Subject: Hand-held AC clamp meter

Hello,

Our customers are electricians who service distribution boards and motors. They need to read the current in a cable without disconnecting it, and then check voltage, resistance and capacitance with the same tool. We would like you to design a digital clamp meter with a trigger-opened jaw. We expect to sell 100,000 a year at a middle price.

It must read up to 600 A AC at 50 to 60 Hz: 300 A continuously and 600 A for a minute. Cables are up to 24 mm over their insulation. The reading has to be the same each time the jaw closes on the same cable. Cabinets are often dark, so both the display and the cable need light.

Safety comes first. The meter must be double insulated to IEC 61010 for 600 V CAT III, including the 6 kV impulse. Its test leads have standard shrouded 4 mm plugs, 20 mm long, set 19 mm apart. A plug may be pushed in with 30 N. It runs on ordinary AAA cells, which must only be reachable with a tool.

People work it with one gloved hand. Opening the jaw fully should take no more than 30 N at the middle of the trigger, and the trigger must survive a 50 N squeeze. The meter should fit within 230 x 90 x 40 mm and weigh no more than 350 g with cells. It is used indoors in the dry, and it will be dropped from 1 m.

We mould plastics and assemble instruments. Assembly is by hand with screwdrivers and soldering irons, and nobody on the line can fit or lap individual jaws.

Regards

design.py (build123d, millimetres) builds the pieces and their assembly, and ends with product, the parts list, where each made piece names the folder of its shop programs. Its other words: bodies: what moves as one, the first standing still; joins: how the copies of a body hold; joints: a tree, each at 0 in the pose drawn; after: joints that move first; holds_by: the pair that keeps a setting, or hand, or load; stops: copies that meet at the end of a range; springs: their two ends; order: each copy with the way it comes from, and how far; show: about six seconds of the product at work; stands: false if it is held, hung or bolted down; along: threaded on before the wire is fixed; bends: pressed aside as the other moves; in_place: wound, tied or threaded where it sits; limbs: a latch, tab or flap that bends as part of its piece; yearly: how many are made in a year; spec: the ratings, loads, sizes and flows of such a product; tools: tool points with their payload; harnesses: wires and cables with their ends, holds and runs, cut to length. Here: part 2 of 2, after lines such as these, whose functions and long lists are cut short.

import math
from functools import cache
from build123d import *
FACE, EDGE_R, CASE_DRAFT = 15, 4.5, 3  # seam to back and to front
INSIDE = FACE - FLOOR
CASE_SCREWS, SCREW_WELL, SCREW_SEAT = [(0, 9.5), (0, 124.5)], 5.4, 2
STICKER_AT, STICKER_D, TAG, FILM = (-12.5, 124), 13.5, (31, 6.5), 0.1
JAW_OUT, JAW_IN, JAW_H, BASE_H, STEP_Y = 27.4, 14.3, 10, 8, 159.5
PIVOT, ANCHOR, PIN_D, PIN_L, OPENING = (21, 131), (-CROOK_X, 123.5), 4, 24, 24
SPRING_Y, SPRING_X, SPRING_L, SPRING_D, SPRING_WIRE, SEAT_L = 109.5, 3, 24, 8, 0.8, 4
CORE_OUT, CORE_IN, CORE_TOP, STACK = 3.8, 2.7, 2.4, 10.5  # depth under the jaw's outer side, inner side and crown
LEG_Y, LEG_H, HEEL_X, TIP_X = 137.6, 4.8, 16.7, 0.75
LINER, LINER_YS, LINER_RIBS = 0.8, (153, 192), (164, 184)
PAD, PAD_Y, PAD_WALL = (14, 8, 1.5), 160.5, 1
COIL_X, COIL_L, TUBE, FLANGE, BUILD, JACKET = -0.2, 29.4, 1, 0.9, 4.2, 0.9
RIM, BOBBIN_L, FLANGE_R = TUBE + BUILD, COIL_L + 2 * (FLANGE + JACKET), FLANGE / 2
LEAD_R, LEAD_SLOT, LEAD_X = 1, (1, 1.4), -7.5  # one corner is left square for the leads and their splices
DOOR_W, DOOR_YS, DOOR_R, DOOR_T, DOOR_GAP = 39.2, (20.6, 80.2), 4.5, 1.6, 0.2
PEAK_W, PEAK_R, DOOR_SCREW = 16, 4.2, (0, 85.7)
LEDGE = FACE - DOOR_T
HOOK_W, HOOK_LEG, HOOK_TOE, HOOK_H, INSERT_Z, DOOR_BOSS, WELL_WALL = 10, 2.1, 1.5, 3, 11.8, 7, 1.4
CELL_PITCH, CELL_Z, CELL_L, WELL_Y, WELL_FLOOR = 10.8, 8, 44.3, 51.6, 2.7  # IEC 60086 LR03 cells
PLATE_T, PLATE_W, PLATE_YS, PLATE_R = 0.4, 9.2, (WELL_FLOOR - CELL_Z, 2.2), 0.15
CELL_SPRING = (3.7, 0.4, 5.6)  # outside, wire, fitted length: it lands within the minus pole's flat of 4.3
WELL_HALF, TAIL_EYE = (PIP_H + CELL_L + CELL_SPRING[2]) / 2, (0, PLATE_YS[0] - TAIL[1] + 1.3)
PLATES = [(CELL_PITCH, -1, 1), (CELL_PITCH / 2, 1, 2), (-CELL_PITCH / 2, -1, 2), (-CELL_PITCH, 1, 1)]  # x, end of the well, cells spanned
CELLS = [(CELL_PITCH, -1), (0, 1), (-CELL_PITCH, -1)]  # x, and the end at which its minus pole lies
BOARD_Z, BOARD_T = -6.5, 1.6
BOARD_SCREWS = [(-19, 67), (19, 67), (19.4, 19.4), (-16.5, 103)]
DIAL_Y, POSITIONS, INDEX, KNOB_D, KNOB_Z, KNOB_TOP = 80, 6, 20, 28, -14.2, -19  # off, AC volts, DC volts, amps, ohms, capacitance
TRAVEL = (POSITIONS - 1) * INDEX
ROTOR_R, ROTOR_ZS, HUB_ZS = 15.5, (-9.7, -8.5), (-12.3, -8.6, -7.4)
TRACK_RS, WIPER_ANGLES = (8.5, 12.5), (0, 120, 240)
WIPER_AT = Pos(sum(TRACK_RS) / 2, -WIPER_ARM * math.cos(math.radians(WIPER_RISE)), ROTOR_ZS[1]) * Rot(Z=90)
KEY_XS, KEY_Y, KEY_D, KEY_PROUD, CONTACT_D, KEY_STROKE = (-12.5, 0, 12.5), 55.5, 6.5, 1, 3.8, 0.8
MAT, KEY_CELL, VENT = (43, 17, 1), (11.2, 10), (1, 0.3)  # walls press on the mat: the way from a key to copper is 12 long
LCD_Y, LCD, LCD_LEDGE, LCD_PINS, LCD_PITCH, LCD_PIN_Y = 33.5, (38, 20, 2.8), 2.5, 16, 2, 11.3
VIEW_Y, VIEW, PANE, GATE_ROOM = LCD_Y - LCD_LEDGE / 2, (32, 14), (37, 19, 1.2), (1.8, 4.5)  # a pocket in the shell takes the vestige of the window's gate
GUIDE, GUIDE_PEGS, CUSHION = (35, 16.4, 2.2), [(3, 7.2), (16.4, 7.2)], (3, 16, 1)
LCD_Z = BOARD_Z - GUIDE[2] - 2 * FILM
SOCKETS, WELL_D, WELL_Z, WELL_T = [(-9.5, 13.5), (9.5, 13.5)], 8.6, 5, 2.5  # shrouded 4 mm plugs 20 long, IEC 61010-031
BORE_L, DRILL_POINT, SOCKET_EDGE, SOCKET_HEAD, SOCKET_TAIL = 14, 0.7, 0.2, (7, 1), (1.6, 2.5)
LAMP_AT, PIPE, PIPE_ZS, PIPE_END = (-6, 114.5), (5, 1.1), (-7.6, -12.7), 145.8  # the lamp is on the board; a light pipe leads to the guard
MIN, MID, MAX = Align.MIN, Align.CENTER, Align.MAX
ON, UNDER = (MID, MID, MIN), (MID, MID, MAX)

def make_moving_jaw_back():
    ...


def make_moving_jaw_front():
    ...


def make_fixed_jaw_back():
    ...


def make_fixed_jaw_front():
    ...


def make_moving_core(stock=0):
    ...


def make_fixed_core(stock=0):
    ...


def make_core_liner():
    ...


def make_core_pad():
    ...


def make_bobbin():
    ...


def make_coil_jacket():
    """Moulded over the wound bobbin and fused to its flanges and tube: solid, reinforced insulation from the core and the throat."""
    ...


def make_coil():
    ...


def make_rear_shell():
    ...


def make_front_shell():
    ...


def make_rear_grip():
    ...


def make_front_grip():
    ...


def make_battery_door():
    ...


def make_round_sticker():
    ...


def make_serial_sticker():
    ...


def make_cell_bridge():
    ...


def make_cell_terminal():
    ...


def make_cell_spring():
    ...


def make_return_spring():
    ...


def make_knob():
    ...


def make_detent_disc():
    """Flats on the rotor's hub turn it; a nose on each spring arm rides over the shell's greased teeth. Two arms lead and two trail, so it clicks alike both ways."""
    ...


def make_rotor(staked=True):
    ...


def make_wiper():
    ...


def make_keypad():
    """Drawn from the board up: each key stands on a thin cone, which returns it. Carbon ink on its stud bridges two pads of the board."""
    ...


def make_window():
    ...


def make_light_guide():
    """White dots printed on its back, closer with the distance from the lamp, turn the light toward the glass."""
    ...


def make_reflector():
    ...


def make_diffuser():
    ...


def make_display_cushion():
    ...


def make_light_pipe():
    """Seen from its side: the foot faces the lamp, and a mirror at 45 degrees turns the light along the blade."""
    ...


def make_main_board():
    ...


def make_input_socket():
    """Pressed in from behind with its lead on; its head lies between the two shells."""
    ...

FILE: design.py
# ---------------------------------------------------------------- bought parts
def make_screw(d, length, head, high):
    with BuildPart() as screw:
        Cylinder(head / 2, high, align=ON)
        fillet(screw.edges().sort_by(Axis.Z)[-1], 0.55 * high)
        Cylinder(d / 2, length, align=UNDER)
        with Locations((0, 0, high)), PolarLocations(0, 2, 0, 180):
            Box(0.55 * head, 0.12 * head, high, mode=Mode.SUBTRACT)
    return screw.part


def make_pin():
    with BuildPart() as pin:
        Cylinder(PIN_D / 2, PIN_L, align=ON)
        chamfer(pin.edges().filter_by(GeomType.CIRCLE), 0.4)
    return pin.part


def make_insert():
    with BuildPart() as insert:
        Cylinder(1.5, 4, align=UNDER)
        Hole(1)
    return insert.part


def make_cell():
    with BuildPart() as cell:
        Cylinder(5.15, CELL_L - 1.2, align=ON)
        chamfer(cell.edges().filter_by(GeomType.CIRCLE), 0.4)
        Cylinder(1.85, CELL_L, align=ON)
    return cell.part


def make_display_glass():
    with BuildPart() as glass:
        Box(*LCD, align=ON)
        with Locations((0, LCD[1] / 2, 1.3)):
            Box(LCD[0], LCD_LEDGE, LCD[2], align=(MID, MAX, MIN), mode=Mode.SUBTRACT)
    return glass.part


def make_display_pins():
    edge, leg = LCD[1] / 2, LCD_PIN_Y
    with BuildPart() as pin:
        with BuildSketch(Plane.YZ):
            Polygon((edge - 1.5, 1.3), (edge, 1.3), (edge, 0), (edge - 1.5, 0), (edge - 1.5, -0.3), (leg - 0.15, -0.3), (leg - 0.15, -5.5), (leg + 0.15, -5.5), (leg + 0.15, 1.6), (edge - 1.5, 1.6), align=None)
        extrude(amount=0.3, both=True)
    with BuildPart() as pins, GridLocations(LCD_PITCH, 0, LCD_PINS, 1):
        add(pin.part)
    return pins.part


def make_display_digits():  # the segments are liquid crystal inside the glass
    with BuildPart() as digits:
        with BuildSketch(Plane.XY.offset(LCD[2])), Locations((0, -LCD_LEDGE / 2)):
            with GridLocations(6.2, 0, 4, 1):
                with GridLocations(0, 3.7, 1, 3):
                    Rectangle(2.2, 1)
                with GridLocations(3.4, 4.3, 2, 2):
                    Rectangle(1, 4.1)
            with Locations((0, -3.8)), GridLocations(6.2, 0, 3, 1):  # decimal points
                Rectangle(0.8, 0.8)
            with Locations((-13.6, 0)):  # minus
                Rectangle(2.2, 1)
            with GridLocations(3.8, 11, 8, 2):  # AC, DC, auto, hold, cells, buzzer, overload and the units, without their lettering
                Rectangle(2.4, 1.4)
        extrude(amount=0.05)
    return digits.part


UPRIGHT = Rot(X=90)


def at(x=0, y=0, z=0):
    return UPRIGHT * Pos(x, y, z)


def on_plate(x, end, lift=0):
    """At that end of the well, facing the cells."""
    return UPRIGHT * Plane((x, WELL_Y + end * (WELL_HALF - lift), CELL_Z), (end, 0, 0), (0, -end, 0)).location


if __name__ == "__main__":
    liner, pad, pin, wiper, cell = make_core_liner(), make_core_pad(), make_pin(), make_wiper(), make_cell()
    small_screw, case_screw = make_screw(2.2, 6.5, 4.2, 1.8), make_screw(2.6, 10, 4.9, 2.2)
    leg, dial = at(COIL_X, LEG_Y) * Rot(Y=90), at(0, DIAL_Y)
    display, keys = at(0, LCD_Y, LCD_Z) * Rot(Y=180), at(0, KEY_Y, BOARD_Z) * Rot(Y=180)
    assembly = Compound(children=[
        UPRIGHT * make_front_shell(),  # Front shell-1
        UPRIGHT * make_front_grip(),  # Front grip-1
        UPRIGHT * make_rear_shell(),  # Rear shell-1
        UPRIGHT * make_rear_grip(),  # Rear grip-1
        UPRIGHT * make_battery_door(),  # Battery door-1
        UPRIGHT * make_fixed_jaw_front(),  # Fixed jaw front-1
        UPRIGHT * make_fixed_jaw_back(),  # Fixed jaw back-1
        UPRIGHT * make_moving_jaw_front(),  # Moving jaw front-1
        UPRIGHT * make_moving_jaw_back(),  # Moving jaw back-1
        UPRIGHT * make_fixed_core(),  # Fixed core-1
        UPRIGHT * make_moving_core(),  # Moving core-1
        *[UPRIGHT * Rot(Y=a) * liner for a in (180, 0)],  # Core liner
        *[UPRIGHT * Rot(Y=a) * Pos(JAW_OUT - CORE_OUT + LINER - 0.1, PAD_Y) * Rot(0, 90, 90) * pad for a in (180, 0)],  # Core pad
        leg * make_bobbin(),  # Bobbin-1
        leg * make_coil(),  # Coil-1
        leg * make_coil_jacket(),  # Coil jacket-1
        *[at(*p, -PIN_L / 2) * pin for p in (ANCHOR, PIVOT)],  # Jaw pin
        at(SPRING_X, SPRING_Y) * Rot(Y=90) * make_return_spring(),  # Return spring-1
        dial * make_knob(),  # Knob-1
        dial * make_rotor(),  # Rotor-1
        *[dial * Rot(Z=a) * WIPER_AT * wiper for a in WIPER_ANGLES],  # Wiper
        dial * Rot(Z=INDEX / 2) * make_detent_disc(),  # Detent disc-1
        at(0, DIAL_Y, HUB_ZS[2]) * small_screw,  # Knob screw-1
        keys * make_keypad(),  # Keypad-1
        at(0, VIEW_Y, -FACE) * make_window(),  # Window-1
        at(0, 0, BOARD_Z) * make_main_board(),  # Main board-1
        at(0, VIEW_Y, BOARD_Z - FILM) * make_reflector(),  # Reflector-1
        at(0, VIEW_Y, BOARD_Z - FILM) * make_light_guide(),  # Light guide-1
        at(0, VIEW_Y, LCD_Z) * make_diffuser(),  # Diffuser-1
        *[at(s * (LCD[0] - CUSHION[0]) / 2, VIEW_Y, -INSIDE) * make_display_cushion() for s in (-1, 1)],  # Display cushion
        display * make_display_glass(),  # Display glass-1
        display * make_display_pins(),  # Display pins-1
        display * make_display_digits(),  # Display digits-1
        *[at(*p, BOARD_Z + BOARD_T) * small_screw for p in BOARD_SCREWS],  # Board screw
        *[at(*p, WELL_Z) * make_input_socket() for p in SOCKETS],  # Input socket
        at(LAMP_AT[0]) * Plane.YZ.location * make_light_pipe(),  # Light pipe-1
        *[on_plate(x, end, -PLATE_T) * make_cell_terminal() for x, end, cells in PLATES if cells == 1],  # Cell terminal
        *[on_plate(x, end, -PLATE_T) * make_cell_bridge() for x, end, cells in PLATES if cells == 2],  # Cell bridge
        *[on_plate(x, end) * make_cell_spring() for x, end in CELLS],  # Cell spring
        *[on_plate(x, end, CELL_SPRING[2]) * cell for x, end in CELLS],  # Cell
        *[at(*p, SCREW_SEAT) * case_screw for p in CASE_SCREWS],  # Case screw
        at(*DOOR_SCREW, INSERT_Z) * make_insert(),  # Door insert-1
        at(*DOOR_SCREW, LEDGE - 0.2) * make_screw(2, 6, 4, 1.6),  # Door screw-1
        at(*STICKER_AT, FACE) * make_round_sticker(),  # Round sticker-1
        at(0, DOOR_YS[0] + 0.4 + TAG[1] / 2, FACE) * make_serial_sticker(),  # Serial sticker-1
    ])


def place(x, y, z=0):
    """A point or a way of the meter, in the product's frame."""
    return [x, -z, y]


def made(name, material, finish, **more):
    return {name: {"folder": name.lower().replace(" ", "_"), "material": material, "finish": finish, **more}}


def copies(name, count):
    return [f"{name}-{i + 1}" for i in range(count)]


def put(*names, way=(0, 0, 1), travel=30, **more):
    return {"put": list(names), "from": place(*way), "travel": travel, **more}


def pads(ref):
    return {"board": "Main board-1", "ref": ref, "out": place(0, 0, 1)}


def soldered(copy, point, out, **more):
    return {"on": copy, "by": "solder", "at": place(*point), "out": place(*out), **more}


def socket_tail(i, out):
    return soldered(f"Input socket-{i + 1}", (SOCKETS[i][0], SOCKETS[i][1] + SOCKET_TAIL[0] / 2, WELL_Z + WELL_T + SOCKET_HEAD[1] + SOCKET_TAIL[1] / 2), out)


FRONT = (0, 0, -1)
KEY_ARM = 40
KEY_TILT = math.degrees(KEY_STROKE / KEY_ARM)
EYE_Z = CELL_Z + TAIL_EYE[1] - 0.7  # wires are soldered at the rim of the eye
GREY, GREEN, YELLOW = "#2e2e30 plastic", "#22614a plastic", "#e89c1c plastic"
DISPLAY = "custom transflective LCD 3 V, 4 digits, points, minus and 16 signs, 4 x 12 lines, 38 x 20, 16 short pins along its top"

product = {
    "name": "Digital AC clamp meter, hand-held",
    "yearly": 100000,
    "pieces": {
        **made("Front shell", "ABS V0", GREY), **made("Rear shell", "ABS V0", GREY), **made("Battery door", "ABS V0", GREY),
        **made("Front grip", "TPE", GREEN), **made("Rear grip", "TPE", GREEN),
        **made("Fixed jaw front", "ABS V0", YELLOW), **made("Fixed jaw back", "ABS V0", YELLOW),
        **made("Moving jaw front", "ABS V0", YELLOW), **made("Moving jaw back", "ABS V0", YELLOW),
        **made("Fixed core", "electrical steel M270-35A", "steel"), **made("Moving core", "electrical steel M270-35A", "steel"),
        **made("Core liner", "PA6 V0", "white plastic"), **made("Core pad", "foam", "black foam"),
        **made("Bobbin", "PA6-GF30 V0", "black plastic"), **made("Coil", "copper winding", "copper"), **made("Coil jacket", "PA6-GF30 V0", "black plastic"),
        **made("Return spring", "stainless spring steel 301", "stainless steel"),
        **made("Knob", "ABS V0", YELLOW), **made("Rotor", "acetal (POM)", "white plastic"), **made("Detent disc", "acetal (POM)", "white plastic", flexible=True),
        **made("Wiper", "beryllium copper", "gold", flexible=True),
        **made("Keypad", "silicone", "grey rubber"), **made("Window", "PC", "clear"), **made("Light guide", "acrylic", "clear"), **made("Light pipe", "PC", "clear"),
        **made("Reflector", "polyester film", "white plastic"), **made("Diffuser", "polyester film", "clear"), **made("Display cushion", "foam", "black foam"),
        **made("Main board", "FR4", "green"), **made("Input socket", "brass C360", "nickel"),
        **made("Cell terminal", "steel DC01", "nickel"), **made("Cell bridge", "steel DC01", "nickel"), **made("Cell spring", "spring steel", "nickel"),
        **made("Round sticker", "polyester film", "#d8d22e plastic"), **made("Serial sticker", "polyester film", "white plastic"),
        "Jaw pin": {"bought": "acetal dowel pin 4 x 24", "material": "acetal (POM)", "finish": "white plastic", "grams": 0.4},  # insulates the core from the trigger's slot
        "Knob screw": {"bought": "TAPPING 2.2x6.5"},
        "Board screw": {"bought": "TAPPING 2.2x6.5"},
        "Case screw": {"bought": "TAPPING 2.6x10", "finish": "blackened steel"},
        "Door screw": {"bought": "ISO7045 M2x6", "finish": "blackened steel"},
        "Door insert": {"bought": "INSERT M2x4"},
        "Cell": {"bought": "CELL AAA", "grams": 11.5},
        "Display glass": {"bought": DISPLAY, "material": "glass", "finish": "grey glass", "grams": 4.6},
        "Display pins": {"bought": DISPLAY, "material": "tinned bronze", "finish": "tin", "grams": 0.4},
        "Display digits": {"bought": DISPLAY, "material": "polariser film", "finish": "black", "grams": 0.01},
    },
    "bodies": {
        "case": ["Front shell-1"],
        "jaw": ["Moving jaw front-1", "Moving jaw back-1", "Moving core-1", "Core liner-2", "Core pad-2"],
        "selector": ["Knob-1", "Rotor-1", "Knob screw-1", "Detent disc-1", *copies("Wiper", 3)],
    },
    "joins": [
        ["Front grip-1", "Front shell-1", "overmould"], ["Rear grip-1", "Rear shell-1", "overmould"],
        ["Fixed jaw back-1", "Fixed jaw front-1", "weld"], ["Moving jaw back-1", "Moving jaw front-1", "weld"],  # ultrasonic
        *[[f"Core pad-{n}", f"Core liner-{n}", "glue"] for n in (1, 2)],
        ["Bobbin-1", "Fixed core-1", "glue"],
        ["Coil-1", "Bobbin-1", "glue"],  # wound on and varnished
        *[["Coil jacket-1", c, "overmould"] for c in ("Bobbin-1", "Coil-1")],
        *[[c, "Front shell-1", "press"] for c in copies("Input socket", 2) + copies("Jaw pin", 2)],
        *[[c, "Rotor-1", "stake"] for c in copies("Wiper", 3)],
        *[[c, "Front shell-1", "glue"] for c in ("Window-1", "Light pipe-1", *copies("Display cushion", 2))],
        *[[c, "Light guide-1", "glue"] for c in ("Reflector-1", "Diffuser-1")],  # by adhesive margins
        ["Display digits-1", "Display glass-1", "glue"], ["Display pins-1", "Display glass-1", "glue"],  # one unit as bought
        ["Display pins-1", "Main board-1", "solder"],
        ["Door insert-1", "Rear shell-1", "press"],  # knurled, and set hot
        *[[c, "Rear shell-1", "press"] for c in copies("Cell terminal", 2) + copies("Cell bridge", 2)],  # by their barbs
        ["Cell spring-1", "Cell terminal-1", "solder"], ["Cell spring-2", "Cell bridge-1", "solder"], ["Cell spring-3", "Cell bridge-2", "solder"],
        ["Round sticker-1", "Rear grip-1", "glue"], ["Serial sticker-1", "Battery door-1", "glue"],
    ],
    "joints": [
        {"name": "trigger", "type": "hinge", "on": "case", "moves": "jaw", "at": place(*PIVOT), "axis": place(*FRONT), "range": [0, OPENING]},
        {"name": "selector", "type": "hinge", "on": "case", "moves": "selector", "at": place(0, DIAL_Y, KNOB_Z), "axis": place(0, 0, 1), "range": [0, TRAVEL],
         "holds_by": ["Detent disc-1", "Front shell-1"]},
    ],
    "limbs": [{"name": f"key {i + 1}", "of": "Keypad-1", "box": [[x - 3.4, -3.4, KEY_STROKE - 0.02], [x + 3.4, 3.4, FACE]],
               "at": [x, -KEY_ARM, MAT[2]], "axis": [-1, 0, 0], "range": [0, KEY_TILT]} for i, x in enumerate(KEY_XS)],
    "bends": [["Detent disc-1", "Front shell-1"]],
    "stops": [
        {"joint": "trigger", "at": 0, "between": ["Moving core-1", "Fixed core-1"]},
        {"joint": "trigger", "at": OPENING, "between": ["Moving jaw front-1", "Front shell-1"]},
        *[{"joint": "selector", "at": end, "between": ["Rotor-1", "Front shell-1"]} for end in (0, TRAVEL)],
    ],
    "springs": [{"copy": "Return spring-1", "from": ["case", place(SPRING_X, SPRING_Y)], "to": ["jaw", place(SPRING_X + SPRING_L, SPRING_Y)]}],
    "order": [
        put("Front shell-1"), put("Front grip-1", way=FRONT),  # both grips come moulded onto their shells
        put("Window-1", way=FRONT),
        put("Light pipe-1", path=[place(0, -3), place(0, 0, 2), place(0, -6), place(0, 0, 30)]),
        put(*copies("Jaw pin", 2), *copies("Display cushion", 2)),
        put("Knob-1", way=FRONT), put("Detent disc-1"),
        {"group": "rotor", "steps": [put("Rotor-1"), put(*copies("Wiper", 3))]},
        put("@rotor"), put("Knob screw-1"),
        put("Keypad-1"),
        {"group": "backlight", "steps": [put("Light guide-1"), put("Reflector-1"), put("Diffuser-1", way=FRONT)]},
        {"group": "board", "steps": [put("Main board-1"), put("@backlight", way=FRONT), put("Display glass-1", "Display pins-1", "Display digits-1", way=FRONT)]},
        put("@board"), put(*copies("Board screw", 4)), put(*copies("Input socket", 2)),
        {"group": "coil", "steps": [put("Bobbin-1"), {"put": ["Coil-1"], "in_place": "wound"}, put("Coil jacket-1")]},
        *[{"group": f"{jaw.lower()} core", "steps": [put(f"Core liner-{n}"), put(f"Core pad-{n}", way=(s, 0, 0)), put(f"{jaw} core-1", way=(0, 0, s))]} for jaw, n, s in (("Fixed", 1, -1), ("Moving", 2, 1))],
        {"group": "fixed jaw", "steps": [put("Fixed jaw front-1"), put("@fixed core"), put("Fixed jaw back-1"), put("@coil", way=(1, 0, 0), travel=40)]},
        put("@fixed jaw"),
        {"group": "moving jaw", "steps": [put("Moving jaw front-1"), put("@moving core"), put("Moving jaw back-1"), put("Return spring-1", way=(-1, 0, 0))]},
        put("@moving jaw", turn={"at": place(*PIVOT), "axis": place(*FRONT), "angle": 1.5}),
        *[{"group": f"contact {i + 1}", "steps": [put(plate), put(f"Cell spring-{i + 1}", way=(0, -CELLS[i][1], 0))]} for i, plate in enumerate(["Cell terminal-1", *copies("Cell bridge", 2)])],
        {"group": "back", "steps": [put("Rear shell-1"), put("Rear grip-1"), put("Door insert-1"), *[put(f"@contact {n}") for n in (1, 2, 3)], put("Cell terminal-2")]},
        put("@back"), put(*copies("Case screw", 2)), put(*copies("Cell", 3)),
        put("Battery door-1", turn={"at": place(0, DOOR_YS[0], FACE), "axis": [1, 0, 0], "angle": 25}),
        put("Door screw-1"), put("Round sticker-1", "Serial sticker-1"),
    ],
    "harnesses": [
        {"name": "Input lead", "after": "Input socket-1",  # each lead is soldered to its socket on the bench, and to the board once the socket is in
         "ends": {"pad": pads("J4"), "socket": socket_tail(0, (0.2, 0.98, 0))},
         "runs": [["pad", 20, "socket"]],
         "wires": [["INPUT", "pad.1", "socket.1", "AWG24 600 V red", 0.3]]},
        {"name": "Common lead", "after": "Input socket-2",
         "ends": {"pad": pads("J5"), "socket": socket_tail(1, (0.45, 0.89, 0))},
         "runs": [["pad", 24, "socket"]],
         "wires": [["COM", "pad.1", "socket.1", "AWG24 600 V black", 0.3]]},
        {"name": "Coil leads", "after": "@fixed jaw",  # they are spliced to the winding inside its jacket
         "ends": {"pads": pads("J2"), "coil": soldered("Coil-1", (LEAD_X, LEG_Y - LEG_H / 2 - RIM - JACKET - 0.25, STACK / 2 + 1), (0, -1, 0), by="lead", row=[1, 0, 0], pitch=2)},
         "runs": [["pads", 24, place(-13, 117, 3), "coil"]],
         "wires": [["CT", "pads.1", "coil.1", "AWG26 PTFE 600 V yellow", 0.3], ["COM", "pads.2", "coil.2", "AWG26 PTFE 600 V black", 0.3]]},
        {"name": "Cell leads", "after": "Cell terminal-2",  # taped under the well; long enough to solder with the rear shell held off
         "ends": {"pads": pads("J1"), "minus": soldered("Cell terminal-1", (CELL_PITCH, WELL_Y - WELL_HALF, EYE_Z), (0, 1, 0)),
                  "plus": soldered("Cell terminal-2", (-CELL_PITCH, WELL_Y + WELL_HALF + PLATE_T, EYE_Z), (0, 1, 0))},
         "holds": {"well": {"by": "tape", "on": "Rear shell-1", "at": place(0, 68, WELL_FLOOR - WELL_WALL - 0.6), "along": place(-0.5, 0.87, 0)},
                   "floor": {"by": "tape", "on": "Rear shell-1", "at": place(-8, 99, INSIDE - 1), "along": place(0, 1, 0)}},
         "runs": [["minus", 45, "well", 39, "floor"], ["plus", 27, "floor"], {"via": ["floor", 50, place(-9, 111, 7), place(-12, 104, 2), "pads"], "cover": "twisted"}],
         "wires": [["BAT", "pads.1", "plus.1", "AWG26 red", 0.06], ["GND", "pads.2", "minus.1", "AWG26 black", 0.06]]},
    ],
    "show": [
        {"move": {"selector": TRAVEL}, "seconds": 1}, {"move": {"selector": 3 * INDEX}, "seconds": 0.8},
        {"move": {"key 1": KEY_TILT}, "seconds": 0.2}, {"move": {"key 1": 0}, "seconds": 0.2}, {"light": True, "seconds": 0.6},
        {"move": {"trigger": OPENING}, "seconds": 1.5}, {"move": {"trigger": 0}, "seconds": 1.2}, {"move": {"selector": 0}, "seconds": 0.7},
    ],
    "stands": False,
    "spec": {
        "size": [80, 35.5, 208], "grams": 305,  # with cells
        "volts": 600, "amps": 600,  # what it measures: 300 A without end, 600 A for a minute; it runs on 4.5 V
        "hz": 50, "bil_kv": 6, "watts": 0.2, "drop_mm": 1000,
        "mates": [*[[c, "4 mm shrouded socket"] for c in copies("Input socket", 2)], ["Rear shell-1", "cell cradle AAA"]],
        "swap": {"pull": place(0, 0, 1), "grip": "Battery door-1", "release": "screw", "live": False, "tools": True},
        "loads": [{"joint": "trigger", "newtons": 50}, {"on": "Input socket-1", "newtons": 30, "way": place(0, 0, 1)}],
    },
}
